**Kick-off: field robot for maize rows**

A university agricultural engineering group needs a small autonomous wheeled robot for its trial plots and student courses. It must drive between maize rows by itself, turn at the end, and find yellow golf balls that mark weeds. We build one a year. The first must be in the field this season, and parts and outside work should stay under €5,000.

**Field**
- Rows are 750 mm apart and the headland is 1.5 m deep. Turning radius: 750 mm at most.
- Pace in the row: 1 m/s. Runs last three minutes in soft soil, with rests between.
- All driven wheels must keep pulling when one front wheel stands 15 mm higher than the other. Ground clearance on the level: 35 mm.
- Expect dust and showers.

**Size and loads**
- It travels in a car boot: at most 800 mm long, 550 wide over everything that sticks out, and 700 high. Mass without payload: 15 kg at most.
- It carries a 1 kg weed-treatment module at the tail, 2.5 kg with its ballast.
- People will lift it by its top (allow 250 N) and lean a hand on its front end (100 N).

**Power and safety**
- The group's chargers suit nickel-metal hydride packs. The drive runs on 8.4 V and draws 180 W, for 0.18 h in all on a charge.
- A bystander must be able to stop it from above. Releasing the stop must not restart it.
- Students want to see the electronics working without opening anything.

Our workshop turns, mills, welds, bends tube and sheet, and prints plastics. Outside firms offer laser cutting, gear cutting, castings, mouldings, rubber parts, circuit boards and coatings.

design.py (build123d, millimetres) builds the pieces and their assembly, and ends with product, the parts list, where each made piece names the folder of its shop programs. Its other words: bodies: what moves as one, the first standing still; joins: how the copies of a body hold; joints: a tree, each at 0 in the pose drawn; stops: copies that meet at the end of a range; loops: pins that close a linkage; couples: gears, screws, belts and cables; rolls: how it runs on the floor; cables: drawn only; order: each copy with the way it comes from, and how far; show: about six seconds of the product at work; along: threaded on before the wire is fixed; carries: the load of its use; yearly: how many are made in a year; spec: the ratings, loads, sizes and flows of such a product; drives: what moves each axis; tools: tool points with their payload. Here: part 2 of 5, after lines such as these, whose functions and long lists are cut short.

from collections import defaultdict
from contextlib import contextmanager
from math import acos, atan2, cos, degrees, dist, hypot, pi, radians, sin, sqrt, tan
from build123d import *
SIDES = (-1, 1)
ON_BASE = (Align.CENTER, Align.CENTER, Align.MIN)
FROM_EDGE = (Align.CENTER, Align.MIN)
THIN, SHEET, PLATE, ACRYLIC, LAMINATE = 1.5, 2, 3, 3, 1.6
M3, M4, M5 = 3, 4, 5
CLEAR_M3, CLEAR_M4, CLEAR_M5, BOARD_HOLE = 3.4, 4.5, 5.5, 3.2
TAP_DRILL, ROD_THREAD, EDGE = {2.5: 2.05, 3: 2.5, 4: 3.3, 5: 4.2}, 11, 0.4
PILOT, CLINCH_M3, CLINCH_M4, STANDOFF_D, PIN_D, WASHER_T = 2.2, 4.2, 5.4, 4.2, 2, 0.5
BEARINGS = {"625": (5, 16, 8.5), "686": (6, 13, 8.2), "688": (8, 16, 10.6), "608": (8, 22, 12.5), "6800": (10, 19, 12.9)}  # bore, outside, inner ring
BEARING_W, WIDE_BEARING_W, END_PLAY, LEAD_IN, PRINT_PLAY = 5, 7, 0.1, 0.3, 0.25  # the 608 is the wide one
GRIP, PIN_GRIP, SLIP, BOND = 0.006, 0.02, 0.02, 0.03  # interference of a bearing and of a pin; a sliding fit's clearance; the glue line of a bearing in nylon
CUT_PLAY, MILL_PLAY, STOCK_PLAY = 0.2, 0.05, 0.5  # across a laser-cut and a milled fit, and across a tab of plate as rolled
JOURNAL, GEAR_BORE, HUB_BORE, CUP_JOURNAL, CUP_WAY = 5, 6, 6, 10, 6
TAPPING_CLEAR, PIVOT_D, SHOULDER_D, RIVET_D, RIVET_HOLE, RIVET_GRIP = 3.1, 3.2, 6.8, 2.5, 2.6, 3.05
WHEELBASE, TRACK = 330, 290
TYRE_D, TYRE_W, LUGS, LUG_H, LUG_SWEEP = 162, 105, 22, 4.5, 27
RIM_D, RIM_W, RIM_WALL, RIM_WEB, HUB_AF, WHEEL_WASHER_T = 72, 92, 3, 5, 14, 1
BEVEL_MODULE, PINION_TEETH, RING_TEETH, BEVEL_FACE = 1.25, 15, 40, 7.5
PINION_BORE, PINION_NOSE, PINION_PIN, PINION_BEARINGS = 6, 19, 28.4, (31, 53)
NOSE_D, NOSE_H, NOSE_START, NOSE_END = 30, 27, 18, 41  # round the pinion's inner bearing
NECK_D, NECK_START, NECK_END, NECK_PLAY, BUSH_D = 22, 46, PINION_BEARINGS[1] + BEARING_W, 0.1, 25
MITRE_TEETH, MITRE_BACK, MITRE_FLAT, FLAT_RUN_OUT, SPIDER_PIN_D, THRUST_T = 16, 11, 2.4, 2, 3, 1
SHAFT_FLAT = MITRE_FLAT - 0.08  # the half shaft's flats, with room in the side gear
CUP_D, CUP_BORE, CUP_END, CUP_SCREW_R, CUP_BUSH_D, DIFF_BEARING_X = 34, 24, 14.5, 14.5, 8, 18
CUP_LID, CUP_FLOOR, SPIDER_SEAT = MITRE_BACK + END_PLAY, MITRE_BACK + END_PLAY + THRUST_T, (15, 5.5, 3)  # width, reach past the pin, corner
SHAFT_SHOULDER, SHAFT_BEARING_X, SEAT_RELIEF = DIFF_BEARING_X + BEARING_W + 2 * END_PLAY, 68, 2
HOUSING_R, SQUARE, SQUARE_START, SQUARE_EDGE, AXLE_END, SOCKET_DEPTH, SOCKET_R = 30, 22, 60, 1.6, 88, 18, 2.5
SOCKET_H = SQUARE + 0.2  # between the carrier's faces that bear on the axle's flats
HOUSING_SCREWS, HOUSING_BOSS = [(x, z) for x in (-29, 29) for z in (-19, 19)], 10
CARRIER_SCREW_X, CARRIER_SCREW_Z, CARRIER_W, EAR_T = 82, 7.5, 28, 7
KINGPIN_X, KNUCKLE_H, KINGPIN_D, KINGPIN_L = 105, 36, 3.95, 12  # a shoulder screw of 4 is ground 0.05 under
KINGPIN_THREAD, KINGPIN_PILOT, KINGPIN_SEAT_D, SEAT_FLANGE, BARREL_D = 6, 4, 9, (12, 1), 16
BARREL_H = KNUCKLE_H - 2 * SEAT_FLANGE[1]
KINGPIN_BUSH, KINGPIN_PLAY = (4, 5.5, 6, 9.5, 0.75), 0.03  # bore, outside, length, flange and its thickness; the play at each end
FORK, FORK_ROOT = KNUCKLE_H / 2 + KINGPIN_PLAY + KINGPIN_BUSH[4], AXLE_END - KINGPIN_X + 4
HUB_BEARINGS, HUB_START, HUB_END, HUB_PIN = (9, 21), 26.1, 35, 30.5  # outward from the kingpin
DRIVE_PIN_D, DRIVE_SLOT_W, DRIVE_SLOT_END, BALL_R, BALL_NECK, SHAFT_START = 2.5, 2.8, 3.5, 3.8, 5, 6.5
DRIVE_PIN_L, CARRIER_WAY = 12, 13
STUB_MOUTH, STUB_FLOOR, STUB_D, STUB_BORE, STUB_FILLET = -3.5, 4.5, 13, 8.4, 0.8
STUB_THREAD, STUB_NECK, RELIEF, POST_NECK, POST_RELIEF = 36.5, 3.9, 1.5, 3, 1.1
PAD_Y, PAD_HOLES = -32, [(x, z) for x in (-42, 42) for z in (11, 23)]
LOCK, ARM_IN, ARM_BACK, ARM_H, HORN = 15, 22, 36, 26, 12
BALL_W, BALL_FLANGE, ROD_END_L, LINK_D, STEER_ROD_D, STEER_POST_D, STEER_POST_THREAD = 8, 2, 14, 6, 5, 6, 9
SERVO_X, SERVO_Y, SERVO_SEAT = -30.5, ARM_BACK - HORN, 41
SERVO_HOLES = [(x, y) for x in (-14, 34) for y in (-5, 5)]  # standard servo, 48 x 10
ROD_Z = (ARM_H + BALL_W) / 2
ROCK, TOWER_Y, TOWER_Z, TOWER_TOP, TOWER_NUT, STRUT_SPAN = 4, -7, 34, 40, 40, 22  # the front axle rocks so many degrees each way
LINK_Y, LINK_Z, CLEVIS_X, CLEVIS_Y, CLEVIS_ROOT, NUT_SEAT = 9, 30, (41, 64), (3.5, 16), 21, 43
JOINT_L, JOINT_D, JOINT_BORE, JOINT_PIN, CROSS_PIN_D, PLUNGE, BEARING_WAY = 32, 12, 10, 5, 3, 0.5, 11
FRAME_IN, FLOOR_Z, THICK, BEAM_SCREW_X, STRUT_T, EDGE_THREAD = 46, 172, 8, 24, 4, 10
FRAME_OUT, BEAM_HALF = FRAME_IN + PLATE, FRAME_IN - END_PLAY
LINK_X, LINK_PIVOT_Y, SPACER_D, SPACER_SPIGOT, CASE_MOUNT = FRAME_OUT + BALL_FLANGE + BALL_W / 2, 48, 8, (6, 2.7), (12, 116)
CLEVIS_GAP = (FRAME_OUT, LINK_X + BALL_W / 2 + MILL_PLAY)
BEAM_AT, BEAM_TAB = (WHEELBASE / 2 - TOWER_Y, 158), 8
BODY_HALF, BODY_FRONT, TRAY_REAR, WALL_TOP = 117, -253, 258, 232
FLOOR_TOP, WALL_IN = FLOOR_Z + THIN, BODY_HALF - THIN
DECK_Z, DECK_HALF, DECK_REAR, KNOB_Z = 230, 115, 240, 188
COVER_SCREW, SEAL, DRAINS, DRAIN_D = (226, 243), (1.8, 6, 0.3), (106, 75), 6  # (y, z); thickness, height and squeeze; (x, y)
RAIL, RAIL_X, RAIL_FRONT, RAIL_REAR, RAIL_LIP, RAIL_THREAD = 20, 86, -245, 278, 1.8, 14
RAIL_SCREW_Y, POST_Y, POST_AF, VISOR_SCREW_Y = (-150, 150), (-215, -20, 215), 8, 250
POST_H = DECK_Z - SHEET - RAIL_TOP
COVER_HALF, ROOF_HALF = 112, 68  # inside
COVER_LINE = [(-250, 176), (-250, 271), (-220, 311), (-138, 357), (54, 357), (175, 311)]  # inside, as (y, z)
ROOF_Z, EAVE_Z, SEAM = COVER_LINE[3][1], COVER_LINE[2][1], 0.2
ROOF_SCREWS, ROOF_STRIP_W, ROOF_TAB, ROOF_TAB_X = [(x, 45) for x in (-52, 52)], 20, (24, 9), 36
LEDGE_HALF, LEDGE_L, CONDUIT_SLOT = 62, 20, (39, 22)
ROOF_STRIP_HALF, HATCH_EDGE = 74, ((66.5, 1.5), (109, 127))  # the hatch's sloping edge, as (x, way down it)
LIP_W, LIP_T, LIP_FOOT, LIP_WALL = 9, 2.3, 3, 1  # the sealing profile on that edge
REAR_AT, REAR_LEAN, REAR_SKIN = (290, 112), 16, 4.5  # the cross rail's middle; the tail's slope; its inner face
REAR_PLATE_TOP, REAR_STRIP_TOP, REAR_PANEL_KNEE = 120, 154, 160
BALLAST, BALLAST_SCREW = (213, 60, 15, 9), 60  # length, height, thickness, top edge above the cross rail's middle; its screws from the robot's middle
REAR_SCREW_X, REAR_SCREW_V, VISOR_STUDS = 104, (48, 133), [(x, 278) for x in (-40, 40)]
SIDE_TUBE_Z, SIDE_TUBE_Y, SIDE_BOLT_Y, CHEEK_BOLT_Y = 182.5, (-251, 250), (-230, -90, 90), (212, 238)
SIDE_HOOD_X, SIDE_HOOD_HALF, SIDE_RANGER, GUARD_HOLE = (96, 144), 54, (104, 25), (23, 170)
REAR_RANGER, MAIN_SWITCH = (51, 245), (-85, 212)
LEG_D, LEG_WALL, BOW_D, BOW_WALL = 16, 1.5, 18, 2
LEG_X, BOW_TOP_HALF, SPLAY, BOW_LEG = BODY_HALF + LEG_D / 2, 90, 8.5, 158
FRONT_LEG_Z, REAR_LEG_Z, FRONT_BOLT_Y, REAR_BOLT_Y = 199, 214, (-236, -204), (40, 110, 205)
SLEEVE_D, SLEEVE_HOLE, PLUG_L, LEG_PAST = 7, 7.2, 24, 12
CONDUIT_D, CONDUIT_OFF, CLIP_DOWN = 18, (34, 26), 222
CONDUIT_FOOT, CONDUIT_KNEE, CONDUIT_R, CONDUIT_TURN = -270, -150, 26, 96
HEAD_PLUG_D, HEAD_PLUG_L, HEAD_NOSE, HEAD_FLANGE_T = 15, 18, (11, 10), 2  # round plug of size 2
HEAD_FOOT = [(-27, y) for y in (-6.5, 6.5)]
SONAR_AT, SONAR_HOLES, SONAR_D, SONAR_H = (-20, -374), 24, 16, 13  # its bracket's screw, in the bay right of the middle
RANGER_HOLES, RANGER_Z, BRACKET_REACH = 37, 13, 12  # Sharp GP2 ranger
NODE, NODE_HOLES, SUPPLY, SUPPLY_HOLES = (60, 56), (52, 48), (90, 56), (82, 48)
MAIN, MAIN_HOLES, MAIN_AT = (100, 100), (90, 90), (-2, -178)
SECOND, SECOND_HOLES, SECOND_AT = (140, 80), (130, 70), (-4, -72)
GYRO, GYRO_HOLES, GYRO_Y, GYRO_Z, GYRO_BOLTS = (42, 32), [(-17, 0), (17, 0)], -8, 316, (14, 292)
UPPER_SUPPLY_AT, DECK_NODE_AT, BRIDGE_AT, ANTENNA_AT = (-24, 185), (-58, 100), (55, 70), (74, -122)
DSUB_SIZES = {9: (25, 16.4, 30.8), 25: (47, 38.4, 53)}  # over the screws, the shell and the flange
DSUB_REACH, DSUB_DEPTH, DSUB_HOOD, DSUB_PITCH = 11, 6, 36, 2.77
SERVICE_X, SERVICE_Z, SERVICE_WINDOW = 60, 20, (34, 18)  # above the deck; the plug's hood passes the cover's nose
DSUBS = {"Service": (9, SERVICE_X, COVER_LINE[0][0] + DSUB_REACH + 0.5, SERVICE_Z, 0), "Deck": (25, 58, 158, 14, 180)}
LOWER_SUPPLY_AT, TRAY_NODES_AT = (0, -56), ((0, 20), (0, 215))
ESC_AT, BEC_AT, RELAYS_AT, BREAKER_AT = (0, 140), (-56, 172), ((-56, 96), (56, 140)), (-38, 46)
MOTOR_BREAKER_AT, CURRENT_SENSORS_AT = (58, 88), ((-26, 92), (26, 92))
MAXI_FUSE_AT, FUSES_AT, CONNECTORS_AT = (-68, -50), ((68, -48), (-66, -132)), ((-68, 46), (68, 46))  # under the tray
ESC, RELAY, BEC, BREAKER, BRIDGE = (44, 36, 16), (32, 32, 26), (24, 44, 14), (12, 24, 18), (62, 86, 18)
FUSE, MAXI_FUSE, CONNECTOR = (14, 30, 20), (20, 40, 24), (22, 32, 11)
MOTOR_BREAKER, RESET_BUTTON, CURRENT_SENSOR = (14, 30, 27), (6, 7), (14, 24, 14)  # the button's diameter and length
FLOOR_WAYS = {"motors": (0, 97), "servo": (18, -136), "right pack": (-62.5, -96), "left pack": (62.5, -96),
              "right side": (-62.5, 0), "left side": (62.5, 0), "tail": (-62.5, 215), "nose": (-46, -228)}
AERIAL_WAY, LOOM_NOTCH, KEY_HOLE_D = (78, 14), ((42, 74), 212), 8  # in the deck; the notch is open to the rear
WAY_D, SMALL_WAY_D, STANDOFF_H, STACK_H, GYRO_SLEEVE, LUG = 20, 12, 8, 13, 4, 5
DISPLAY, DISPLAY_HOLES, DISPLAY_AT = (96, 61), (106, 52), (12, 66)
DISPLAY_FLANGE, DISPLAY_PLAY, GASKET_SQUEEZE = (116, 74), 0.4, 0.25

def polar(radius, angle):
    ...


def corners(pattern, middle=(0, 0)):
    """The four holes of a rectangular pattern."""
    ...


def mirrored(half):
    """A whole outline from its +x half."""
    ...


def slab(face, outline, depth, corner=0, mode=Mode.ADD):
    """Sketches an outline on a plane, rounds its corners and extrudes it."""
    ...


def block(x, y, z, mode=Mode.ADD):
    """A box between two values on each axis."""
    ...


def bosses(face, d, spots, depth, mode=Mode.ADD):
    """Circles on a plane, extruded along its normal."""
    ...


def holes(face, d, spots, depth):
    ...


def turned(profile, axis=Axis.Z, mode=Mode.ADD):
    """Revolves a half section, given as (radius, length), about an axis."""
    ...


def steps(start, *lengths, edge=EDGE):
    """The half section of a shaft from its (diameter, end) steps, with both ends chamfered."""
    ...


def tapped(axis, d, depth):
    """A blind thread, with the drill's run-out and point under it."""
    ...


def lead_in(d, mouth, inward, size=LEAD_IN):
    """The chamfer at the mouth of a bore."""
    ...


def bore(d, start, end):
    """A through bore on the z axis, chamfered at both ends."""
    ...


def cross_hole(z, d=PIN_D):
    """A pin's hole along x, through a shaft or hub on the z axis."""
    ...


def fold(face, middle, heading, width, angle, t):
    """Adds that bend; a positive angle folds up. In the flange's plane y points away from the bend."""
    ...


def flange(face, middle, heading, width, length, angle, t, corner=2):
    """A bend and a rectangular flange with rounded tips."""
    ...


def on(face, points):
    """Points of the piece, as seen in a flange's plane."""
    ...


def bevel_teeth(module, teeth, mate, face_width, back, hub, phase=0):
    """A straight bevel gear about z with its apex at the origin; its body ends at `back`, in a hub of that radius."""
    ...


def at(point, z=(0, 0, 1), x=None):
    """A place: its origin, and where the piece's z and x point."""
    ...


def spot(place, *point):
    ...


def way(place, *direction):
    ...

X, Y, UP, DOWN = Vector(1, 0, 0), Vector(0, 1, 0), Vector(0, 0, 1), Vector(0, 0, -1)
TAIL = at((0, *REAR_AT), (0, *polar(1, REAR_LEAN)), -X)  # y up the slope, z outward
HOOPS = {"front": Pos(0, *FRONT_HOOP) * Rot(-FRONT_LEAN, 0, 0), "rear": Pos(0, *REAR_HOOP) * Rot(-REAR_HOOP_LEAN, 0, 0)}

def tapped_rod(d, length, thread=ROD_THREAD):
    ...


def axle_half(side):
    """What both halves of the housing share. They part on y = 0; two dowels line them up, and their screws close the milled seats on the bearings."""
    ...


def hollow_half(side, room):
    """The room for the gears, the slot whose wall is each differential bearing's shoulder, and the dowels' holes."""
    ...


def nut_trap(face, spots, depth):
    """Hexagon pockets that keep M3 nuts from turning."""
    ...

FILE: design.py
def make_axle_housing():
    """The half toward the gearbox: the pinion's neck, four forks for the links, and the servo's posts."""
    # With the whole weight on one skidding axle, the pinion puts 830 N on its 608 (static rating 1370) and 320 on its 688 (590)
    shell, room = axle_half(1)
    first, second = PINION_BEARINGS
    wide, seat = (BEARINGS[size][1] / 2 + BOND for size in ("608", "688"))
    neck, pivots = (NECK_D - NECK_PLAY) / 2, [(LINK_Y, k * LINK_Z) for k in SIDES]
    inner, outer, tip = *CLEVIS_GAP, LINK_Z + 7
    with BuildPart() as housing:
        add(shell)
        # The steering rods pass over the nose's flats
        with BuildSketch(Plane.XZ.offset(-NOSE_END)):
            Circle(NOSE_D / 2)
            Rectangle(NOSE_D + 2, NOSE_H, mode=Mode.INTERSECT)
        extrude(amount=NOSE_END - NOSE_START)
        turned([(0, NOSE_END), (13, NOSE_END), (13, NECK_START), (neck, NECK_START), (neck, NECK_END - 1), (neck - 0.6, NECK_END), (0, NECK_END)], Axis.Y)
        for s in SIDES:
            slab(Plane.YZ.offset(s * CLEVIS_X[0]), [(0, -tip), (CLEVIS_Y[1], -tip), (CLEVIS_Y[1], tip), (0, tip)], s * (CLEVIS_X[1] - CLEVIS_X[0]))
            for k in SIDES:
                mouth = [(inner, CLEVIS_ROOT), (outer, CLEVIS_ROOT), (outer, tip - 0.6), (outer + 0.6, tip), (inner - 0.6, tip), (inner, tip - 0.6)]
                slab(Plane.XZ.offset(-CLEVIS_Y[1]), [(s * x, k * z) for x, z in mouth], CLEVIS_Y[1] - CLEVIS_Y[0], mode=Mode.SUBTRACT)
        block((-FRAME_OUT, 8 - FRAME_OUT), (0, SERVO_Y + 10), (SERVO_SEAT - 10, SERVO_SEAT))
        block((0, 8), (SERVO_Y - 10, SERVO_Y + 10), (SERVO_SEAT - 10, SERVO_SEAT))
        block((0, 8), (SERVO_Y - 10, SERVO_Y + 3), (12, SERVO_SEAT))
        for s in SIDES:
            holes(Plane.YZ.offset(s * CLEVIS_X[0]), PIVOT_D, pivots, s * (CLEVIS_X[1] - CLEVIS_X[0]))
            nut_trap(Plane.YZ.offset(s * NUT_SEAT), pivots, -s * 6)
        holes(Plane.XY.offset(SERVO_SEAT), PILOT, [(SERVO_X + x, SERVO_Y + y) for x, y in SERVO_HOLES], -9)
        holes(Plane.XZ, PILOT, HOUSING_SCREWS, -HOUSING_BOSS)
        hollow_half(1, room)
        turned([(0, 0), (wide + 0.4, 0), (wide + 0.4, first - 0.4), (wide, first), (wide, first + WIDE_BEARING_W), (9, first + WIDE_BEARING_W),
                (6.5, NECK_START), (6.5, second), (seat, second), (seat, NECK_END - 0.4), (seat + 0.4, NECK_END), (0, NECK_END)],
               Axis.Y, Mode.SUBTRACT)
    return housing.part


def make_axle_cover():
    """The outward half, with two pads for the bumper or the distance module, and two towers for the stops or the struts."""
    shell, room = axle_half(-1)
    with BuildPart() as cover:
        add(shell)
        for s in SIDES:
            block((s * 37, s * 47), (PAD_Y, 0), (5, 28))
            block((s * 37, s * BEAM_HALF), (2 * TOWER_Y, 0), (5, TOWER_TOP))
            nut_trap(Plane.YZ.offset(s * TOWER_NUT), [(TOWER_Y, TOWER_Z)], -s * 6)
        holes(Plane.YZ.offset(-FRAME_IN), PIVOT_D, [(TOWER_Y, TOWER_Z)], 2 * FRAME_IN)
        holes(Plane.XZ.offset(-PAD_Y), PILOT, PAD_HOLES, -13)
        holes(Plane.XZ.offset(HOUSING_BOSS), 6.5, HOUSING_SCREWS, HOUSING_R)
        hollow_half(-1, room)
    return cover.part


def make_bevel_pinion():
    with BuildPart() as pinion:
        bevel_teeth(BEVEL_MODULE, PINION_TEETH, RING_TEETH, BEVEL_FACE, PINION_BEARINGS[0], 5, phase=90)
        Hole(PINION_BORE / 2)
        cross_hole(PINION_PIN)
    return pinion.part


def make_pinion_shaft():
    """The pinion's seat, one journal that slides through a 608 and a 688 bearing, and a tail for the universal joint."""
    with BuildPart() as shaft:
        turned(steps(PINION_NOSE, (PINION_BORE - SLIP, PINION_BEARINGS[0]), (BEARINGS["688"][0] - SLIP, NECK_END - END_PLAY),
                     (JOURNAL - SLIP, NECK_END + JOINT_BORE - 0.5)))
        cross_hole(PINION_PIN)
        cross_hole(NECK_END + JOINT_PIN)
    return shaft.part


def cup_screws():
    return [polar(CUP_SCREW_R, 45 + 90 * k) for k in range(4)]


def make_ring_gear():
    """A spare part of model trucks, which is sold like this: it closes the cup and carries one journal."""
    with BuildPart() as gear:
        bevel_teeth(BEVEL_MODULE, RING_TEETH, PINION_TEETH, BEVEL_FACE, CUP_END, 22, phase=180 / RING_TEETH)
        turned(steps(CUP_END - 1, (12.5, DIFF_BEARING_X), (CUP_JOURNAL, DIFF_BEARING_X + BEARING_W)))
        holes(Plane.XY, CUP_D, [(0, 0)], CUP_LID)
        bore(CUP_WAY, CUP_LID, DIFF_BEARING_X + BEARING_W)
        holes(Plane.XY, 2.7, cup_screws(), CUP_END)
    return gear.part


def make_differential_cup():
    """Open toward +z, with a journal for a 6800 bearing, the seat of a bush, and a flat behind each spider gear's thrust washer."""
    width, reach, corner = SPIDER_SEAT
    with BuildPart() as cup:
        turned(steps(-DIFF_BEARING_X - BEARING_W, (CUP_JOURNAL + GRIP, -DIFF_BEARING_X), (12.5, -CUP_END), (CUP_D - MILL_PLAY, CUP_LID), edge=LEAD_IN))
        holes(Plane.XY.offset(-CUP_FLOOR), CUP_BORE, [(0, 0)], CUP_FLOOR + CUP_LID)
        with BuildSketch(Plane.XY.offset(CUP_LID)):
            RectangleRounded(2 * CUP_FLOOR, width, corner)
        extrude(amount=-CUP_LID - reach, mode=Mode.SUBTRACT)
        Hole(CUP_BUSH_D / 2)
        for x, y in cup_screws():
            tapped(Axis((x, y, CUP_LID), DOWN), 2.5, 8)
        cross_hole(0, SPIDER_PIN_D - PIN_GRIP)
    return cup.part


def make_side_gear():
    with BuildPart() as gear:
        bevel_teeth(1, MITRE_TEETH, MITRE_TEETH, 3.5, MITRE_BACK, 4.5)
        with BuildSketch():
            Circle(CUP_WAY / 2)
            Rectangle(2 * MITRE_FLAT, 2 * CUP_WAY, mode=Mode.INTERSECT)
        extrude(amount=MITRE_BACK, mode=Mode.SUBTRACT)
    return gear.part


def make_spider_gear():
    with BuildPart() as gear:
        bevel_teeth(1, MITRE_TEETH, MITRE_TEETH, 3.5, MITRE_BACK, 4.5, phase=180 / MITRE_TEETH)
        Hole(SPIDER_PIN_D / 2 + BOND)
    return gear.part


def make_half_shaft():
    """Two flats for the side gear, a journal in the cup, the seat of a 688 bearing, and the ball on the kingpin's line."""
    neck, seat, journal = BALL_NECK / 2, (BEARINGS["688"][0] + GRIP) / 2, CUP_WAY / 2 - BOND
    seat_end, shoulder = SHAFT_BEARING_X + BEARING_W + 1, SHAFT_SHOULDER
    flank, nose = (Vector(0, KINGPIN_X) + polar(BALL_R, angle) for angle in (-45, 58))
    with BuildPart() as shaft:
        with BuildSketch(Plane.XZ):
            with BuildLine():
                Polyline(nose, (0, nose.Y), (0, SHAFT_START), (journal - LEAD_IN, SHAFT_START), (journal, SHAFT_START + LEAD_IN),
                         (journal, shoulder), (5, shoulder), (5, SHAFT_BEARING_X), (seat, SHAFT_BEARING_X), (seat, seat_end), (3.5, seat_end + 2),
                         (3.5, KINGPIN_X - 13),
                         (neck, KINGPIN_X - 9), (neck, flank.Y - flank.X + neck), flank)
                ThreePointArc(flank, (BALL_R, KINGPIN_X), nose)
            make_face()
        revolve(axis=Axis.Z)
        # The flats run out in a radius
        with BuildSketch(Plane.XZ):
            with Locations(*both(SHAFT_FLAT + CUP_WAY / 2, 0)):
                RectangleRounded(CUP_WAY, 2 * (MITRE_BACK + FLAT_RUN_OUT), FLAT_RUN_OUT)
        extrude(amount=CUP_WAY, both=True, mode=Mode.SUBTRACT)
        cross_hole(KINGPIN_X, DRIVE_PIN_D - PIN_GRIP)
    return shaft.part


def make_stub_axle():
    """The drive cup on the kingpin's line, a journal that slides through two 686 bearings and the hub, and the wheel nut's M5."""
    first = HUB_BEARINGS[0]
    with BuildPart() as stub:
        turned(steps(STUB_MOUTH, (STUB_D, first - 1), (8, first), (HUB_BORE - SLIP, HUB_END - 0.5),
                     (M5, STUB_THREAD), (STUB_NECK, STUB_THREAD + RELIEF), (M5, HUB_END + RIM_WEB + 9), edge=0.5))
        holes(Plane.XY.offset(STUB_MOUTH), STUB_BORE, [(0, 0)], STUB_FLOOR - STUB_MOUTH)
        fillet(stub.edges().filter_by_position(Axis.Z, STUB_FLOOR - 0.1, STUB_FLOOR + 0.1).filter_by(GeomType.CIRCLE), STUB_FILLET)
        block((-7, 7), (-DRIVE_SLOT_W / 2, DRIVE_SLOT_W / 2), (STUB_MOUTH, DRIVE_SLOT_END), Mode.SUBTRACT)
        cross_hole(HUB_PIN)
    return stub.part


def make_wheel_hub():
    with BuildPart() as hub:
        with BuildSketch(Plane.XY.offset(HUB_START + 1)):
            RegularPolygon(HUB_AF / 2, 6, major_radius=False)
        extrude(amount=HUB_END - HUB_START - 1)
        bosses(Plane.XY.offset(HUB_START), 8, [(0, 0)], 1)
        bore(HUB_BORE, HUB_START, HUB_END)
        holes(Plane.XZ.offset(-HUB_AF), PIN_D, [(0, HUB_PIN)], 2 * HUB_AF)
    return hub.part


def make_knuckle_carrier():
    """A fork on the axle's square end; the kingpin's line is z, outward is x."""
    # The upper bush's flange carries the robot after 0.03, and the socket's room lifts the fork by 0.3; the half shaft's ball has 0.4 of room in its cup
    end, mouth = AXLE_END - KINGPIN_X, AXLE_END - KINGPIN_X - SOCKET_DEPTH
    with BuildPart() as carrier:
        with BuildSketch(Plane.XY.offset(-FORK - EAR_T)):
            Circle(7)
            Polygon((0, -7), (0, 7), (FORK_ROOT, CARRIER_W / 2), (end - 8, CARRIER_W / 2), (end - 8, -CARRIER_W / 2), (FORK_ROOT, -CARRIER_W / 2), align=None)
        extrude(amount=2 * (FORK + EAR_T))
        block((mouth, FORK_ROOT), (-CARRIER_W / 2, CARRIER_W / 2), (-FORK, FORK))
        block((FORK_ROOT, 8), (-CARRIER_W, CARRIER_W), (-FORK, FORK), Mode.SUBTRACT)
        # The screws draw the axle's end against the -y wall; the milled faces above and below it take the wheel's load
        with BuildSketch(Plane.YZ.offset(mouth)):
            with Locations((PRINT_PLAY, 0)):
                RectangleRounded(SQUARE + 2 * PRINT_PLAY, SOCKET_H, SOCKET_R)
        extrude(amount=SOCKET_DEPTH, mode=Mode.SUBTRACT)
        chamfer(carrier.faces().sort_by(Axis.X)[0].inner_wires()[0].edges(), 0.8)
        # It slides on and off over the half shaft's drive pin
        holes(Plane.YZ, CARRIER_WAY, [(0, 0)], end)
        Hole(KINGPIN_BUSH[1] / 2)
        for s in SIDES:
            lead_in(KINGPIN_BUSH[1], (0, 0, s * FORK), UP * s)
        holes(Plane.XZ.offset(-CARRIER_W), TAPPING_CLEAR, [(CARRIER_SCREW_X - KINGPIN_X, k * CARRIER_SCREW_Z) for k in SIDES], 2 * CARRIER_W)
    return carrier.part


def make_knuckle():
    """The same on both sides, turned over; its arm points at the chassis' middle, for Ackermann steering."""
    first, second = HUB_BEARINGS
    end, seat, post, web = second + BEARING_W, BEARINGS["686"][1] / 2 + BOND, (-ARM_IN, ARM_BACK), ARM_H - 1
    with BuildPart() as knuckle:
        Cylinder(BARREL_D / 2, BARREL_H)
        turned([(0, -5), (11.5, -5), (11.5, first), (10, first + 4), (10, end), (0, end)], Axis.X)
        # The arm is as high as its post, since the two rods twist it
        slab(Plane.XY.offset(-web / 2), [(-5, 0), (16, 0), (16, 9), (-6, 28.5), (3.5 - ARM_IN, ARM_BACK + 4.5), (-4 - ARM_IN, ARM_BACK - 4.5), (-5, 15)], web)
        bosses(Plane.XY.offset(-web / 2), 13, [post], web)
        turned([(0, -BARREL_D), (7.5, -BARREL_D), (7.5, first - 0.6), (seat, first), (seat, first + BEARING_W), (5, first + BEARING_W), (5, second), (seat, second),
                (seat, end - 0.4), (6.9, end), (0, end)], Axis.X, Mode.SUBTRACT)
        bore(KINGPIN_SEAT_D, -BARREL_H / 2, BARREL_H / 2)
        holes(Plane.XY.offset(-web / 2), STEER_POST_D + PRINT_PLAY, [post], web)
        for s in SIDES:
            lead_in(STEER_POST_D + PRINT_PLAY, (*post, s * web / 2), UP * -s)
    return knuckle.part


def make_kingpin_seat():
    """Bonded in each end of a knuckle's barrel. The kingpin's shoulder stands in its pilot, and the bush's flange bears on its face, z = 0."""
    flange_d, flange_t = SEAT_FLANGE
    with BuildPart() as seat:
        turned(steps(-KINGPIN_PILOT - KINGPIN_THREAD, (KINGPIN_SEAT_D - 2 * BOND, -flange_t), (flange_d, 0), edge=LEAD_IN))
        Hole(M3 / 2)
        holes(Plane.XY, KINGPIN_D + SLIP, [(0, 0)], -KINGPIN_PILOT)
        lead_in(KINGPIN_D + SLIP, (0, 0, 0), DOWN)
    return seat.part


def make_steering_post():
    """Bonded in a knuckle's arm; the rods' balls are screwed to its ends."""
    return tapped_rod(STEER_POST_D, ARM_H, STEER_POST_THREAD)


def make_rim():
    """About z, outward; its middle is the tyre's."""
    r, half, web = RIM_D / 2, RIM_W / 2, KINGPIN_X + HUB_END - TRACK / 2
    inside = r - RIM_WALL
    with BuildPart() as rim:
        turned([(inside, -half), (r + 2.5, -half), (r + 2.5, 3 - half), (r, 3 - half), (r, half - 3), (r + 2.5, half - 3), (r + 2.5, half), (inside, half),
                (inside, web + 16), (14, web + RIM_WEB), (0, web + RIM_WEB), (0, web - 6), (11, web - 6), (14, web), (inside, web + 11)])
        with BuildSketch(Plane.XY.offset(web)):
            RegularPolygon(HUB_AF / 2 + PRINT_PLAY, 6, major_radius=False, rotation=30)
        extrude(amount=-6, mode=Mode.SUBTRACT)
        lead_in(HUB_AF + 1.4, (0, 0, web - 6), UP, 0.6)
        Hole(CLEAR_M5 / 2)
        with PolarLocations(23.5, 6):
            Hole(5.5)
    return rim.part


def make_tyre():
    """About z: a hollow carcass, with two staggered rows of chevron lugs that run over the shoulders."""
    crown, bead, half = TYRE_D / 2 - LUG_H, RIM_D / 2, TYRE_W / 2
    seat = RIM_W / 2 - 3
    # A lug's sections: across the tread, its top's radius, and the carcass under it
    rows = [(-1, TYRE_D / 2, crown - 2), (14, TYRE_D / 2 - 0.1, crown - 2), (28, TYRE_D / 2 - 0.8, crown - 2.5), (40, TYRE_D / 2 - 2, crown - 4.5),
            (47, TYRE_D / 2 - 4.5, crown - 9), (half, TYRE_D / 2 - 11, crown - 16)]
    with BuildPart() as tyre:
        for wall, mode in ((0, Mode.ADD), (3.5, Mode.SUBTRACT)):
            side, shoulder = half - 1.5 - wall, (crown - 2.2 - wall, 37)
            with BuildSketch(Plane.XZ):
                with BuildLine():
                    ThreePointArc((shoulder[0], -shoulder[1]), (crown - wall, 0), shoulder)
                    for s in SIDES:
                        RadiusArc((shoulder[0], s * shoulder[1]), (crown - 17, s * side), -s * (15 - wall))
                        ThreePointArc((crown - 17, s * side), (bead + 11, s * (side - 1.8)), (bead + 2.5, s * (seat - 1.5 * wall)))
                    Polyline((bead + 2.5, seat - 1.5 * wall), (bead - wall, seat - 1.5 * wall), (bead - wall, 1.5 * wall - seat), (bead + 2.5, 1.5 * wall - seat))
                make_face()
            revolve(axis=Axis.Z, mode=mode)
        # The mould's seam
        turned([(crown - 1, -0.5), (crown + 0.6, -0.5), (crown + 0.6, 0.5), (crown - 1, 0.5)])
        for s in SIDES:
            sections = []
            for across, top, foot in rows:
                sweep_back = LUG_SWEEP * sin(radians(min(across, 48) * 1.45)) / sin(radians(48 * 1.45))
                with BuildSketch(Plane.XY.offset(s * across).rotated((0, 0, -sweep_back)), mode=Mode.PRIVATE) as section:
                    Polygon((foot, -4.6), (top, -2.6), (top, 2.6), (foot, 4.6), align=None)
                sections.append(section.sketch)
            lug = loft(sections, mode=Mode.PRIVATE)
            with PolarLocations(0, LUGS, s * 90 / LUGS):
                add(lug)
    return tyre.part


def make_servo():
    """Standard servo, hung shaft down by its flange on z = 0."""
    with BuildPart() as servo:
        with BuildSketch(Plane.XY.offset(-8)):
            with Locations((10, 0)):
                RectangleRounded(40, 20, 1.5)
        extrude(amount=37)
        slab(Plane.XY, corners((55, 19), (10, 0))[:2] + corners((55, 19), (10, 0))[:1:-1], 2.5, corner=1.5)
        bosses(Plane.XY.offset(-8), 13, [(0, 0)], -1.5)
        holes(Plane.XY.offset(-9.5), 6.1, [(0, 0)], 9)
        holes(Plane.XY.offset(-7), 10.2, [(0, 0)], 3.2)
        holes(Plane.XY, CLEAR_M3, SERVO_HOLES, 2.5)
    return servo.part


def make_servo_shaft():
    with BuildPart() as shaft:
        turned(steps(-14, (6, -6.9), (10, -3.9), (6, -0.6), edge=0.2))
        holes(Plane.XY.offset(-14), M3, [(0, 0)], 6.5)
    return shaft.part


def make_servo_saver():
    """A horn with a sprung overload cam in its barrel; its underside is z = 0."""
    with BuildPart() as saver:
        with BuildSketch():
            SlotCenterPoint((0, HORN / 2), (0, 0), 9)
        extrude(amount=4)
        Cylinder(8, 10, align=ON_BASE)
        holes(Plane.XY.offset(6), 6, [(0, 0)], 4)
        Hole(BOARD_HOLE / 2)
        holes(Plane.XY, M3, [(0, HORN)], 4)
    return saver.part


def link_ends(side, level=1):
    """Ball centres of the rods on one side of an axle. Its four links lie along the pinion's line."""
    arm, x, z = KINGPIN_X - ARM_IN, side * LINK_X, level * LINK_Z
    return {"Axle link": ((x, LINK_Y, z), (x, WHEELBASE / 2 - LINK_PIVOT_Y, z)),
            "Track rod": ((arm, ARM_BACK, -ROD_Z), (-arm, ARM_BACK, -ROD_Z)),
            "Drag link": ((SERVO_X, ARM_BACK, ROD_Z), (arm, ARM_BACK, ROD_Z))}


def rod_length(name):
    return dist(*link_ends(1)[name]) - 2 * ROD_END_L


def make_axle_link():
    return tapped_rod(LINK_D, rod_length("Axle link"))


def make_track_rod():
    return tapped_rod(STEER_ROD_D, rod_length("Track rod"))


def make_drag_link():
    return tapped_rod(STEER_ROD_D, rod_length("Drag link"))


# ---------------------------------------------------------------- Body

def lugs(size, middle=(0, 0)):
    """The two screws of a boxed unit, beyond its ends."""
    return [(middle[0], middle[1] + s * (size[1] / 2 + LUG)) for s in SIDES]


def both(x, y):
    return [(s * x, y) for s in SIDES]


TRAY_UNITS = [("Speed controller", ESC, ESC_AT), *(("Relay", RELAY, middle) for middle in RELAYS_AT), ("Servo regulator", BEC, BEC_AT),
              ("Circuit breaker", BREAKER, BREAKER_AT), ("Motor breaker", MOTOR_BREAKER, MOTOR_BREAKER_AT),
              *(("Current sensor", CURRENT_SENSOR, middle) for middle in CURRENT_SENSORS_AT)]
HANGING_UNITS = [("Drive fuse", MAXI_FUSE, MAXI_FUSE_AT), *(("Fuse holder", FUSE, middle) for middle in FUSES_AT),
                 *(("Pack connector", CONNECTOR, middle) for middle in CONNECTORS_AT)]
FRONT_PINS = both(RAIL_X, FLOOR_TOP + RAIL / 2)  # they enter the rails' cores
TRAY_STANDOFFS = [*corners(SUPPLY_HOLES, LOWER_SUPPLY_AT), *(p for middle in TRAY_NODES_AT for p in corners(NODE_HOLES, middle))]
DECK_STANDOFFS = [*corners(MAIN_HOLES, MAIN_AT), *corners(SECOND_HOLES, SECOND_AT), *corners(SUPPLY_HOLES, UPPER_SUPPLY_AT), *corners(NODE_HOLES, DECK_NODE_AT)]
WALL_NUTS = [*((y, SIDE_TUBE_Z) for y in SIDE_BOLT_Y), *((y, FRONT_LEG_Z) for y in FRONT_BOLT_Y), *((y, REAR_LEG_Z) for y in REAR_BOLT_Y[:2])]
CHEEK_NUTS = [*((y, SIDE_TUBE_Z) for y in CHEEK_BOLT_Y), (REAR_BOLT_Y[2], REAR_LEG_Z)]
GYRO_FOOT, DSUB_FOOT = both(40, GYRO_Y + 14), both(10, 0)
TRAY_NUTS, HANGING_NUTS = ([p for _, size, middle in units for p in lugs(size, middle)] for units in (TRAY_UNITS, HANGING_UNITS))


def deck_nuts():
    sockets = [(x + dx, y) for _, x, y, *_ in DSUBS.values() for dx, _ in DSUB_FOOT]
    return lugs(BRIDGE, BRIDGE_AT) + GYRO_FOOT + sockets + on(Plane.XY, [spot(head_bracket_place(), *p) for p in HEAD_FOOT])

def make_tray():
    half, length, middle = BODY_HALF - 2 * THIN, TRAY_REAR - BODY_FRONT, (TRAY_REAR + BODY_FRONT) / 2
    with BuildPart() as tray:
        block((-half, half), (BODY_FRONT, TRAY_REAR), (0, THIN))
        for s in SIDES:
            wall = flange(Plane.XY, (s * half, middle), 90 - s * 90, length, WALL_TOP - FLOOR_Z - 2 * THIN, 90, THIN, corner=0)
            holes(wall, CLINCH_M4, on(wall, [(0, y, z - FLOOR_Z) for y, z in WALL_NUTS]), THIN)
            holes(wall, CLEAR_M4, on(wall, [(0, y, z - FLOOR_Z) for y, z in CHEEK_NUTS]), THIN)
            if s < 0:
                holes(wall, 6.2, on(wall, [(0, MAIN_SWITCH[0], MAIN_SWITCH[1] - FLOOR_Z)]), THIN)
        bolts = [*corners((2 * BEAM_SCREW_X, 2 * BEAM_AT[0])), *corners((2 * SIDE_RANGER[0], 2 * SIDE_RANGER[1])), *both(*REAR_RANGER)]
        holes(Plane.XY, CLEAR_M4, bolts + [p for y in RAIL_SCREW_Y for p in both(RAIL_X, y)], THIN)
        holes(Plane.XY, STANDOFF_D, TRAY_STANDOFFS, THIN)
        holes(Plane.XY, CLINCH_M3, TRAY_NUTS + HANGING_NUTS, THIN)
        holes(Plane.XY, WAY_D, FLOOR_WAYS.values(), THIN)
        holes(Plane.XY, RESET_BUTTON[0] + 1, [MOTOR_BREAKER_AT], THIN)
        holes(Plane.XY, DRAIN_D, corners((2 * DRAINS[0], 2 * DRAINS[1])), THIN)
    return tray.part


def rail_section():
    """20 x 20 profile with four slots of 5 and a core for M5: its outline, anticlockwise."""
    half, mouth, wide, floor = RAIL / 2, 2.6, 5.8, 3.9
    lip = half - RAIL_LIP
    side = [(half - 0.6, -half), (half, 0.6 - half), (half, -mouth), (lip, -mouth), (lip, -wide), (lip - 1, -wide), (floor, -2.5),
            (floor, 2.5), (lip - 1, wide), (lip, wide), (lip, mouth), (half, mouth)]
    return [p for turn in range(4) for x, y in side for p in [((x, y), (-y, x), (-x, -y), (y, -x))[turn]]]


def make_rail():
    with BuildPart() as rail:
        slab(Plane.XY, rail_section(), RAIL_REAR - RAIL_FRONT)
        Hole(TAP_DRILL[M5] / 2)
    return rail.part


def make_cross_rail():
    with BuildPart() as rail:
        slab(Plane.XY, rail_section(), 2 * BODY_HALF)
        Hole(TAP_DRILL[M5] / 2)
        holes(Plane.XY, M5, [(0, 0)], RAIL_THREAD)
        holes(Plane.XY.offset(2 * BODY_HALF), M5, [(0, 0)], -RAIL_THREAD)
    return rail.part


def make_ballast_bar():
    """Flat bar on the cross rail's front face, z = 0: x up the tail, y along the rail. It keeps the rear wheels down when a hand leans on the bumper."""
    length, high, thick, top = BALLAST
    with BuildPart() as bar:
        block((top - high, top), (-length / 2, length / 2), (0, thick))
        holes(Plane.XY, CLEAR_M4, [(0, s * BALLAST_SCREW) for s in SIDES], thick)
    return bar.part


def make_deck_post():
    """Its stud draws a slot nut up against the rail's lips."""
    with BuildPart() as post:
        with BuildSketch():
            RegularPolygon(POST_AF / 2, 6, major_radius=False)
        extrude(amount=POST_H)
        turned(steps(-5.5, (M4, -POST_RELIEF), (POST_NECK, 1)))
        tapped(Axis((0, 0, POST_H), DOWN), M4, ROD_THREAD)
    return post.part


def make_deck():
    """A tab at the front takes the knob, and two lugs at the rear the cover's screws. The tray's loom comes up through the notch."""
    front, tab, lug_front = COVER_LINE[0][0] + 2 * SHEET, 24, 2 * COVER_SCREW[0] - DECK_REAR
    with BuildPart() as deck:
        slab(Plane.XY, mirrored([(DECK_HALF, front), (DECK_HALF, DECK_REAR)]), SHEET, corner=2)
        for s in SIDES:
            block((s * (COVER_HALF - 2 * SHEET), s * DECK_HALF), (lug_front, DECK_REAR), (0, SHEET), Mode.SUBTRACT)
            block((s * (COVER_HALF - 4 * SHEET), s * DECK_HALF), (lug_front - 3, lug_front), (0, SHEET), Mode.SUBTRACT)
            lug = flange(Plane.XY, (s * (COVER_HALF - 2 * SHEET), COVER_SCREW[0]), 90 - s * 90, DECK_REAR - lug_front, 18, 90, SHEET, corner=4)
            holes(lug, CLINCH_M4, on(lug, [(0, COVER_SCREW[0], COVER_SCREW[1] - DECK_Z + SHEET)]), SHEET)
        catch = flange(Plane.XY, (0, front), -90, tab, DECK_Z - KNOB_Z + 6, -90, SHEET)
        holes(catch, CLINCH_M4, on(catch, [(0, 0, KNOB_Z - DECK_Z + SHEET)]), SHEET)
        holes(Plane.XY, CLEAR_M4, [p for y in POST_Y for p in both(RAIL_X, y)], SHEET)
        holes(Plane.XY, STANDOFF_D, DECK_STANDOFFS, SHEET)
        holes(Plane.XY, CLINCH_M3, deck_nuts(), SHEET)
        holes(Plane.XY, 6.5, [ANTENNA_AT], SHEET)
        holes(Plane.XY, SMALL_WAY_D, [AERIAL_WAY], SHEET)
        # A key reaches the side rangers' aiming screws
        holes(Plane.XY, KEY_HOLE_D, corners((2 * SIDE_RANGER[0], 2 * SIDE_RANGER[1])), SHEET)
        (near, far), root = LOOM_NOTCH
        slab(Plane.XY, [(near, root), (far, root), (far, DECK_REAR + 10), (near, DECK_REAR + 10)], SHEET, corner=6, mode=Mode.SUBTRACT)
    return deck.part


def make_front_plate():
    """Drawn as (x, z): its lower edge arches over the tyres and drops to a tongue between them."""
    arch, tongue, shoulder, tip = 160, 128, 102, 56
    middle = ((shoulder + tip) / 2 + 4, (arch + tongue) / 2 + 3)
    with BuildPart() as plate:
        with BuildSketch() as outline:
            with BuildLine():
                Polyline((0, WALL_TOP), (BODY_HALF, WALL_TOP), (BODY_HALF, arch), (shoulder, arch))
                TangentArc((shoulder, arch), middle, tangent=(-1, 0))
                TangentArc((tip, tongue), middle, tangent=(1, 0))
                Line((tip, tongue), (0, tongue))
                mirror(about=Plane.YZ)
            make_face()
            fillet([v for v in outline.vertices() if abs(v.X) > BODY_HALF - 1], 2)
        extrude(amount=THIN, dir=UP)
        holes(Plane.XY, CLEAR_M4, [(0, KNOB_Z)], THIN)
    return plate.part


def slope(a, b):
    return degrees(atan2(b[1] - a[1], b[0] - a[0]))


def setback(angle, radius=ACRYLIC):
    return radius * tan(radians(abs(angle)) / 2)


def conduit_place():
    return leg_place("rear", 1) * Pos(-CONDUIT_OFF[0], -CONDUIT_OFF[1], 0)


def conduit_entry(above):
    """Where the conduit passes a plane that lies so far above the inside of the cover's left hip; x points along its lean."""
    hip = Plane((ROOF_HALF, 0, ROOF_Z), z_dir=(ROOF_Z - EAVE_Z, 0, COVER_HALF - ROOF_HALF)).offset(above)
    along = way(conduit_place(), 0, 0, 1)
    return at(hip.intersect(Axis(conduit_place().position, along)), hip.z_dir, along - hip.z_dir * along.dot(hip.z_dir))


def head_socket_place():
    return conduit_place() * Pos(0, 0, CONDUIT_FOOT - HEAD_PLUG_L - HEAD_FLANGE_T)


def head_bracket_place():
    """On the deck, under that socket; the conduit leans toward -x."""
    along = way(conduit_place(), 0, 0, 1)
    return at((*tuple(head_socket_place().position)[:2], DECK_Z), UP, (-along.X, -along.Y, 0))


KNEE = tuple(spot(TAIL, 0, REAR_PANEL_KNEE, REAR_SKIN))[1:]  # where the hatch turns down into the tail, as (y, z)


def make_cover():
    """One blank, folded hot about the roof. It slides off forward, under the sensor head."""
    # The seams between its facets are cemented; they are drawn open
    foot, brow, eave, front, rear, tail = COVER_LINE
    falls = [0, slope(eave, front), slope(brow, eave), 90]
    turns = [b - a for a, b in zip(falls, falls[1:])]
    hip = slope((ROOF_HALF, EAVE_Z), (COVER_HALF, ROOF_Z))
    roof_half, roof_front, half = ROOF_HALF - setback(hip), front[0] + setback(turns[0]), COVER_HALF - SEAM
    roof, roof_l, roof_mid = Plane.XY.offset(ROOF_Z - DECK_Z), rear[0] - roof_front, (rear[0] + roof_front) / 2
    with BuildPart() as cover:
        slab(roof, mirrored([(roof_half, roof_front), (roof_half, rear[0])]), ACRYLIC)
        holes(roof, CLEAR_M3, ROOF_SCREWS, ACRYLIC)
        # Down the nose
        face, edge, heading, near = roof, roof_front, -90, roof_half
        for turn, onward, length in zip(turns, (*turns[1:], 0), (dist(front, eave), dist(eave, brow), dist(brow, foot))):
            face = fold(face, (0, edge), heading, 2 * near, -turn, ACRYLIC)
            edge = length - setback(turn) - setback(onward)
            slab(face, mirrored([(near, 0), (half, edge)]), ACRYLIC)
            heading, near = 90, half
        holes(face, CLEAR_M5, on(face, [(x, 0, z - DECK_Z) for x, z in [(0, KNOB_Z), *FRONT_PINS]]), ACRYLIC)
        with BuildSketch(face):
            with Locations(*on(face, [(SERVICE_X, 0, SERVICE_Z)])):
                RectangleRounded(*SERVICE_WINDOW, 2)
        extrude(amount=ACRYLIC, mode=Mode.SUBTRACT)
        # Down each side
        run = hypot(COVER_HALF - ROOF_HALF, ROOF_Z - EAVE_Z) - setback(hip) - setback(90 - hip)
        # Each hip's rear edge runs parallel to the hatch, whose sealing lip lies on it
        ends = (eave[0] + 2, rear[0] - run * sin(radians(hip)) / tan(radians(slope(rear, tail))))
        for s in SIDES:
            facet = fold(roof, (s * roof_half, roof_mid), 90 - s * 90, roof_l, -hip, ACRYLIC)
            far = [(-s * (y - roof_mid), run) for y in ends]
            slab(facet, [(s * roof_l / 2, 0), *far, (-s * roof_l / 2, 0)], ACRYLIC)
            if s > 0:
                with BuildSketch(facet):
                    with Locations(*on(facet, [conduit_entry(ACRYLIC / 2).position - UP * DECK_Z])):
                        SlotOverall(*CONDUIT_SLOT, rotation=90)
                extrude(amount=ACRYLIC, mode=Mode.SUBTRACT)
            wall = fold(facet, ((far[0][0] + far[1][0]) / 2, run), 90, ends[1] - ends[0], hip - 90, ACRYLIC)
            # The hatch lies on the wall's sloping rear edge
            top, fall = EAVE_Z - setback(90 - hip), tan(radians(slope(tail, KNEE)))
            sill = [(y, tail[1] - SEAM + (y - tail[0]) * fall) for y in (DECK_REAR, tail[0] + 2)]
            outline = [(ends[0], top), (eave[0] - 4, top - 0.5), (brow[0] - ACRYLIC, brow[1] + 1), (brow[0] - ACRYLIC, DECK_Z), (DECK_REAR, DECK_Z),
                       *sill, (ends[1], top)]
            slab(wall, on(wall, [(0, y, z - DECK_Z) for y, z in outline]), ACRYLIC)
            # A slot, since the acrylic grows 0.7 more than the deck in the sun
            with BuildSketch(wall):
                with Locations(*on(wall, [(0, COVER_SCREW[0], COVER_SCREW[1] - DECK_Z)])):
                    SlotOverall(CLEAR_M4 + 2.5, CLEAR_M4)
            extrude(amount=ACRYLIC, mode=Mode.SUBTRACT)
    return cover.part


PANEL = at((0, *COVER_LINE[4]), (0, *polar(1, 90 + slope(*COVER_LINE[4:]))), X)


def make_rear_panel():
    """The service hatch with the display. Its top edge lies between the roof's strip and ledge, its window on the cover's walls, its skirt on the cheeks."""
    rear, tail = COVER_LINE[4:]
    first, second = slope(rear, tail) - slope(tail, KNEE), slope(tail, KNEE) + 90 - REAR_LEAN
    half, upper, lower = COVER_HALF - 2, dist(rear, tail) - setback(first), dist(tail, KNEE) - setback(first) - setback(second)
    # An ear on each side takes the sealing profile's end, and roofs the corner of the cover's wall
    wide, (x, v) = COVER_HALF + ACRYLIC, HATCH_EDGE[1]
    ear = (wide, v - (wide - x) / tan(radians(slope(*HATCH_EDGE))))
    with BuildPart() as panel:
        slab(Plane.XY, mirrored([*HATCH_EDGE, ear, (wide, upper)]), ACRYLIC)
        block(*((m - size / 2 - DISPLAY_PLAY, m + size / 2 + DISPLAY_PLAY) for m, size in zip(DISPLAY_AT, DISPLAY)), (0, ACRYLIC), Mode.SUBTRACT)
        holes(Plane.XY, CLEAR_M3, corners(DISPLAY_HOLES, DISPLAY_AT), ACRYLIC)
        window = fold(Plane.XY, (0, upper), 90, 2 * wide, -first, ACRYLIC)
        slab(window, mirrored([(wide, 0), (wide, lower - 3), (half, lower)]), ACRYLIC)
        skirt = flange(window, (0, lower), 90, 2 * half, REAR_PANEL_KNEE - REAR_PLATE_TOP - 1.5 - setback(second), -second, ACRYLIC)
        holes(skirt, CLEAR_M4, on(skirt, [spot(PANEL.inverse() * TAIL, x, v, 0) for x, v in both(REAR_SCREW_X, REAR_SCREW_V[1])]), ACRYLIC)
    return panel.part


def make_hatch_seal():
    """Stuck round the hatch's sloping edge, which runs along z at x = 0. Its lip laps over the cover's hip and presses on it."""
    section = [(-LIP_FOOT, 0), (-LIP_FOOT, -LIP_WALL), (LIP_WALL, -LIP_WALL), (LIP_WALL, ACRYLIC - LIP_T), (LIP_W, ACRYLIC - LIP_T),
               (LIP_W, ACRYLIC - 1), (LIP_W - 3, ACRYLIC), (0, ACRYLIC), (0, 0)]
    with BuildPart() as seal:
        slab(Plane.XY.offset(-dist(*HATCH_EDGE) / 2), section, dist(*HATCH_EDGE))
    return seal.part


def make_display_gasket():
    """Between the display's flange and the hatch, round the glass and the four screws."""
    with BuildPart() as gasket:
        with BuildSketch():
            RectangleRounded(*DISPLAY_FLANGE, 2)
            Rectangle(*(size + 2 * DISPLAY_PLAY for size in DISPLAY), mode=Mode.SUBTRACT)
        extrude(amount=THIN)
        holes(Plane.XY, BOARD_HOLE, corners(DISPLAY_HOLES), THIN)
    return gasket.part


def roof_angle(half, lip, under):
    """A strip along the roof's rear edge, whose lip follows the hatch with its underside so far above the hatch's."""
    fall, level = slope(*COVER_LINE[4:]), ACRYLIC if under > 0 else -SHEET
    edge = COVER_LINE[4][0] + (level * cos(radians(fall)) - under) / sin(radians(fall)) - setback(fall, SHEET)
    with BuildPart() as strip:
        block((-half, half), (edge - ROOF_STRIP_W, edge), (0, SHEET))
        flange(Plane.XY, (0, edge), 90, 2 * half, lip, fall, SHEET)
        holes(Plane.XY, CLEAR_M3, ROOF_SCREWS, SHEET)
    return strip.part


def make_roof_strip():
    return roof_angle(ROOF_STRIP_HALF, 14, ACRYLIC + CUT_PLAY)


def make_roof_ledge():
    """The hatch's top edge lies on it, and bears a finger on the display."""
    return roof_angle(LEDGE_HALF, LEDGE_L, -SHEET)


def make_roof_tab():
    """A grip on the roof strip, by which the cover is pushed off."""
    with BuildPart() as tab:
        with BuildSketch():
            RectangleRounded(*ROOF_TAB, 1.5)
        extrude(amount=SHEET)
    return tab.part


def make_cover_seal():
    """Stuck to the cover's side, it lies on the tray's wall and sheds the rain outside it."""
    with BuildPart() as seal:
        block((-SEAL[0] / 2, SEAL[0] / 2), (BODY_FRONT, DECK_REAR), (0, SEAL[1]))
    return seal.part


def make_conduit_collar():
    """It closes the cover's slot round the conduit, which passes it at a slant."""
    lean = radians(way(conduit_place(), 0, 0, 1).get_angle(way(conduit_entry(0), 0, 0, 1)))
    across, along = CONDUIT_D / 2 - 0.2, CONDUIT_D / 2 / cos(lean) + THIN * tan(lean) / 4
    oval = [(along * cos(radians(a)), across * sin(radians(a))) for a in (-35, 0, 35, 90, 145, 180, 215, 270, -35)]
    with BuildPart() as collar:
        with BuildSketch():
            SlotOverall(CONDUIT_SLOT[0] + 14, CONDUIT_SLOT[1] + 12)
            with BuildLine():
                for k in range(0, 8, 2):
                    ThreePointArc(*oval[k:k + 3])
            make_face(mode=Mode.SUBTRACT)
        extrude(amount=THIN)
    return collar.part


def make_socket_cap():
    """Layers of rubber sheet, glued. It fills the service socket's window and clears the socket, which stands 1 out of the cover's face, z = 0."""
    wide, high = SERVICE_WINDOW
    with BuildPart() as cap:
        with BuildSketch():
            RectangleRounded(wide + 8, high + 8, 4)
        extrude(amount=2 * SHEET)
        with BuildSketch():
            RectangleRounded(wide + 0.08, high + 0.08, 2.04)  # its squeeze in the window
        extrude(amount=-ACRYLIC)
        block((1 - wide / 2, wide / 2 - 1), (-5.5, 5.5), (-ACRYLIC, SHEET), Mode.SUBTRACT)
    return cap.part


def make_rear_plate():
    """y runs up the tail. The rails and the visor stand in its slot, and two wings part the rangers' bays."""
    slot, sill, lintel, web, web_top = 100, 61, 86.5, 18, 82.5
    with BuildPart() as plate:
        slab(Plane.XY, mirrored([(BODY_HALF - 1, RAIL / 2 + 0.5), (BODY_HALF - 1, REAR_PLATE_TOP - 0.5)]), THIN, corner=2)
        slab(Plane.XY, mirrored([(web, web_top), (web, sill), (slot, sill), (slot, lintel)]), THIN, mode=Mode.SUBTRACT)
        for s in SIDES:
            flange(Plane.XY, (s * web, (sill + web_top) / 2 + 1.5), 90 - s * 90, web_top - sill - 3, 10, -55, THIN, corner=1)
        holes(Plane.XY, CLEAR_M4, both(REAR_SCREW_X, REAR_SCREW_V[0]), THIN)
    return plate.part


def make_rear_strip():
    with BuildPart() as strip:
        slab(Plane.XY, mirrored([(BODY_HALF - 1, REAR_PLATE_TOP - 2), (BODY_HALF - 1, REAR_STRIP_TOP)]), THIN, corner=2)
        holes(Plane.XY, CLEAR_M4, both(REAR_SCREW_X, REAR_SCREW_V[1]), THIN)
    return strip.part


def make_rear_cheek(side):
    """Bolted inside the tray's wall; its flange, in the tail's plane, takes the rear plate and the hatch."""
    low, high, inner = REAR_SCREW_V[0] - 10, REAR_STRIP_TOP, RAIL_X + RAIL / 2 + 3.6
    face, edge = Plane.XY.offset(-SHEET), WALL_IN - 2 * SHEET
    tail = TAIL * Pos(0, 0, REAR_SKIN)
    with BuildPart() as cheek:
        ear, below, above = REAR_SCREW_X - 8, REAR_SCREW_V[0] + 9, REAR_SCREW_V[1] - 9
        outline = [(edge, low), (ear, low), (ear, below), (inner, below), (inner, above), (ear, above), (ear, high), (edge, high)]
        slab(face, [(-side * x, v) for x, v in outline], SHEET)
        holes(face, CLINCH_M4, [(-side * REAR_SCREW_X, v) for v in REAR_SCREW_V], SHEET)
        web = fold(face, (-side * edge, (low + high) / 2), 90 + side * 90, high - low, -90, SHEET)
        seen = lambda points: on(web, [spot(tail.inverse(), 0, y, z) for y, z in points])
        root = on(web, [(0, v, n) for v, n in ((low, -13), (low, -2 * SHEET), (high, -2 * SHEET), (high, -12))])
        top, bottom, front = DECK_Z - SHEET - 1, FLOOR_TOP + 2, REAR_BOLT_Y[2] - 9
        slab(web, root + seen([(DECK_REAR + 2, top + 20), (DECK_REAR + 2, top), (front, top), (front, bottom), (TRAY_REAR + 3, bottom)]), SHEET)
        holes(web, CLINCH_M4, seen(CHEEK_NUTS), SHEET)
    return cheek.part


def make_left_cheek():
    return make_rear_cheek(1)


def make_right_cheek():
    return make_rear_cheek(-1)


def make_rear_visor():
    half, front, depth = RAIL_X + RAIL / 2 + 0.2 - THIN, VISOR_SCREW_Y - 9, RAIL_REAR + 6 - VISOR_SCREW_Y + 9
    with BuildPart() as visor:
        block((-half - THIN, half + THIN), (front, front + depth), (0, THIN))
        for s in SIDES:
            leg = fold(Plane.XY, (s * (half + THIN), RAIL_REAR + 1), 90 - s * 90, 10, -90, THIN)
            slab(leg, mirrored([(5, 0), (5, RAIL - 2 * THIN)]), THIN)
        holes(Plane.XY, CLEAR_M4, both(RAIL_X, VISOR_SCREW_Y), THIN)
        holes(Plane.XY, CLEAR_M3, VISOR_STUDS, THIN)
    return visor.part


def make_side_tube():
    with BuildPart() as side_tube:
        bosses(Plane.XY.offset(SIDE_TUBE_Y[0]), LEG_D, [(0, 0)], SIDE_TUBE_Y[1] - SIDE_TUBE_Y[0])
        Hole(LEG_D / 2 - LEG_WALL)
        for y in SIDE_BOLT_Y + CHEEK_BOLT_Y:
            cross_hole(y, CLEAR_M4)
            holes(Plane.YZ, SLEEVE_HOLE, [(0, y)], LEG_D)
    return side_tube.part


def make_mudguard(side):
    """An angle between the tray and the side tube; x runs outward from the tray's wall. Its shelf starts behind the front tyre, which rocks."""
    front, rear, start, narrow, wide, high = *SIDE_TUBE_Y, -100, 18, 30, 15
    with BuildPart() as guard:
        outline = [(2 * THIN, start), (narrow, start), (narrow, -SIDE_HOOD_HALF - 12), (wide, -SIDE_HOOD_HALF), (wide, rear - 14), (narrow, rear), (2 * THIN, rear)]
        slab(Plane.XY, [(side * x, y) for x, y in outline], THIN)
        leg = fold(Plane.XY, (side * 2 * THIN, (start + rear) / 2), 90 + side * 90, rear - start, 90, THIN)
        edge = [(front, 2), (start - 2, 2), (start, 0), (rear, 0), (rear, high), (front, high)]
        slab(leg, on(leg, [(0, y, 2 * THIN + z) for y, z in edge]), THIN)
        holes(leg, CLEAR_M4, on(leg, [(0, y, SIDE_TUBE_Z - FLOOR_Z) for y in SIDE_BOLT_Y + CHEEK_BOLT_Y]), THIN)
        if side > 0:
            holes(Plane.XY, CLEAR_M3, [GUARD_HOLE], THIN)
    return guard.part


def make_left_mudguard():
    return make_mudguard(1)


def make_right_mudguard():
    return make_mudguard(-1)


def make_side_plate():
    span = REAR_BOLT_Y[1] - REAR_BOLT_Y[0]
    with BuildPart() as plate:
        with BuildSketch():
            with Locations((0, 2)):
                RectangleRounded(span + 28, 48, 4)
        extrude(amount=THIN)
        holes(Plane.XY, CLEAR_M4, both(span / 2, 0), THIN)
    return plate.part


def make_side_hood():
    """It hangs under the tray and shades two rangers."""
    inner, outer = SIDE_HOOD_X
    half = SIDE_HOOD_HALF - 2 * THIN
    with BuildPart() as hood:
        block((inner, outer), (-half, half), (0, THIN))
        for s in SIDES:
            flange(Plane.XY, ((inner + outer) / 2, s * half), s * 90, outer - inner, 34, -90, THIN, corner=3)
        holes(Plane.XY, CLEAR_M4, [(SIDE_RANGER[0], s * SIDE_RANGER[1]) for s in SIDES], THIN)
    return hood.part


def sensor_bracket(span):
    """It is aimed about its one screw; the sensor, whose holes lie `span` apart, looks along -y."""
    half, edge = span / 2 + 5, 2 * SHEET - BRACKET_REACH
    with BuildPart() as bracket:
        slab(Plane.XY, mirrored([(half, edge), (half, edge + 5), (7, 7)]), SHEET)
        holes(Plane.XY, CLINCH_M4, [(0, 0)], SHEET)
        upright = flange(Plane.XY, (0, edge), -90, 2 * half, RANGER_Z + 6 - 2 * SHEET, 90, SHEET)
        holes(upright, CLINCH_M3, both(span / 2, RANGER_Z - 2 * SHEET), SHEET)
    return bracket.part


def make_ranger_bracket():
    return sensor_bracket(RANGER_HOLES)


def make_sonar_bracket():
    return sensor_bracket(SONAR_HOLES)


def make_gyro_stand():
    half, shoulder, top = 68, 42, GYRO_BOLTS[1] + 8 - DECK_Z - 2 * SHEET
    edge = GYRO_Y + 2 * SHEET
    with BuildPart() as stand:
        block((-half, half), (edge, GYRO_FOOT[0][1] + 7), (0, SHEET))
        holes(Plane.XY, CLEAR_M3, GYRO_FOOT, SHEET)
        upright = fold(Plane.XY, (0, edge), -90, 2 * half, 90, SHEET)
        slab(upright, mirrored([(half, 0), (half, shoulder), (26, top)]), SHEET)
        holes(upright, CLINCH_M3, both(GYRO_BOLTS[0], top - 8), SHEET)
    return stand.part


def make_gyro_plate():
    """Its origin is the gyro board's middle."""
    with BuildPart() as plate:
        slab(Plane.XY, mirrored([(24, GYRO_BOLTS[1] - GYRO_Z - 7), (24, 27)]), SHEET, corner=1.5)
        holes(Plane.XY, CLEAR_M3, both(GYRO_BOLTS[0], GYRO_BOLTS[1] - GYRO_Z), SHEET)
        holes(Plane.XY, CLEAR_M3, GYRO_HOLES, SHEET)
    return plate.part


def socket_bracket(name):
    """Its cut-out and holes are those of that D-sub."""
    poles, _, _, high, _ = DSUBS[name]
    screws, shell, _ = DSUB_SIZES[poles]
    half, edge, middle = screws / 2 + 5.5, 2 * THIN - DSUB_REACH, high - 2 * THIN
    with BuildPart() as bracket:
        block((-half, half), (edge, 6), (0, THIN))
        holes(Plane.XY, CLEAR_M3, DSUB_FOOT, THIN)
        upright = flange(Plane.XY, (0, edge), -90, 2 * half, middle + 10, 90, THIN)
        slab(upright, mirrored([(shell / 2 + 1.6, middle - 5), (shell / 2 + 1.6, middle + 5)]), THIN, corner=1.5, mode=Mode.SUBTRACT)
        holes(upright, BOARD_HOLE, both(screws / 2, middle), THIN)
    return bracket.part


def make_socket_bracket():
    return socket_bracket("Service")


def make_loom_bracket():
    return socket_bracket("Deck")


def make_head_bracket():
    """A Z that holds the head's socket square to the conduit."""
    width, edge, high = 22, HEAD_FOOT[0][0] + 7, head_socket_place().position.Z - DECK_Z
    tilt = way(conduit_place(), 0, 0, 1).get_angle(UP)
    rise = high - 2 * SHEET + ((edge + 3 * SHEET) * sin(radians(tilt)) - 2 * SHEET) / cos(radians(tilt))
    with BuildPart() as bracket:
        block((edge - 12, edge), (-width / 2, width / 2), (0, SHEET))
        holes(Plane.XY, CLEAR_M3, HEAD_FOOT, SHEET)
        upright = flange(Plane.XY, (edge, 0), 0, width, rise, 90, SHEET, corner=0)
        shelf = fold(upright, (0, rise), 90, width, tilt - 90, SHEET)
        middle = on(shelf, [(0, 0, high)])[0]
        with BuildSketch(shelf):
            Rectangle(width, middle[1], align=FROM_EDGE)
            with Locations(middle):
                Circle(width / 2)
                Circle((HEAD_PLUG_D + CUT_PLAY) / 2, mode=Mode.SUBTRACT)
        extrude(amount=SHEET)
    return bracket.part


# ---------------------------------------------------------------- Cage

def leg_place(hoop, side):
    """A bow's corner, with z up along its leg."""
    return HOOPS[hoop] * Pos(side * BOW_TOP_HALF, 0, 0) * Rot(0, -side * SPLAY, 0)
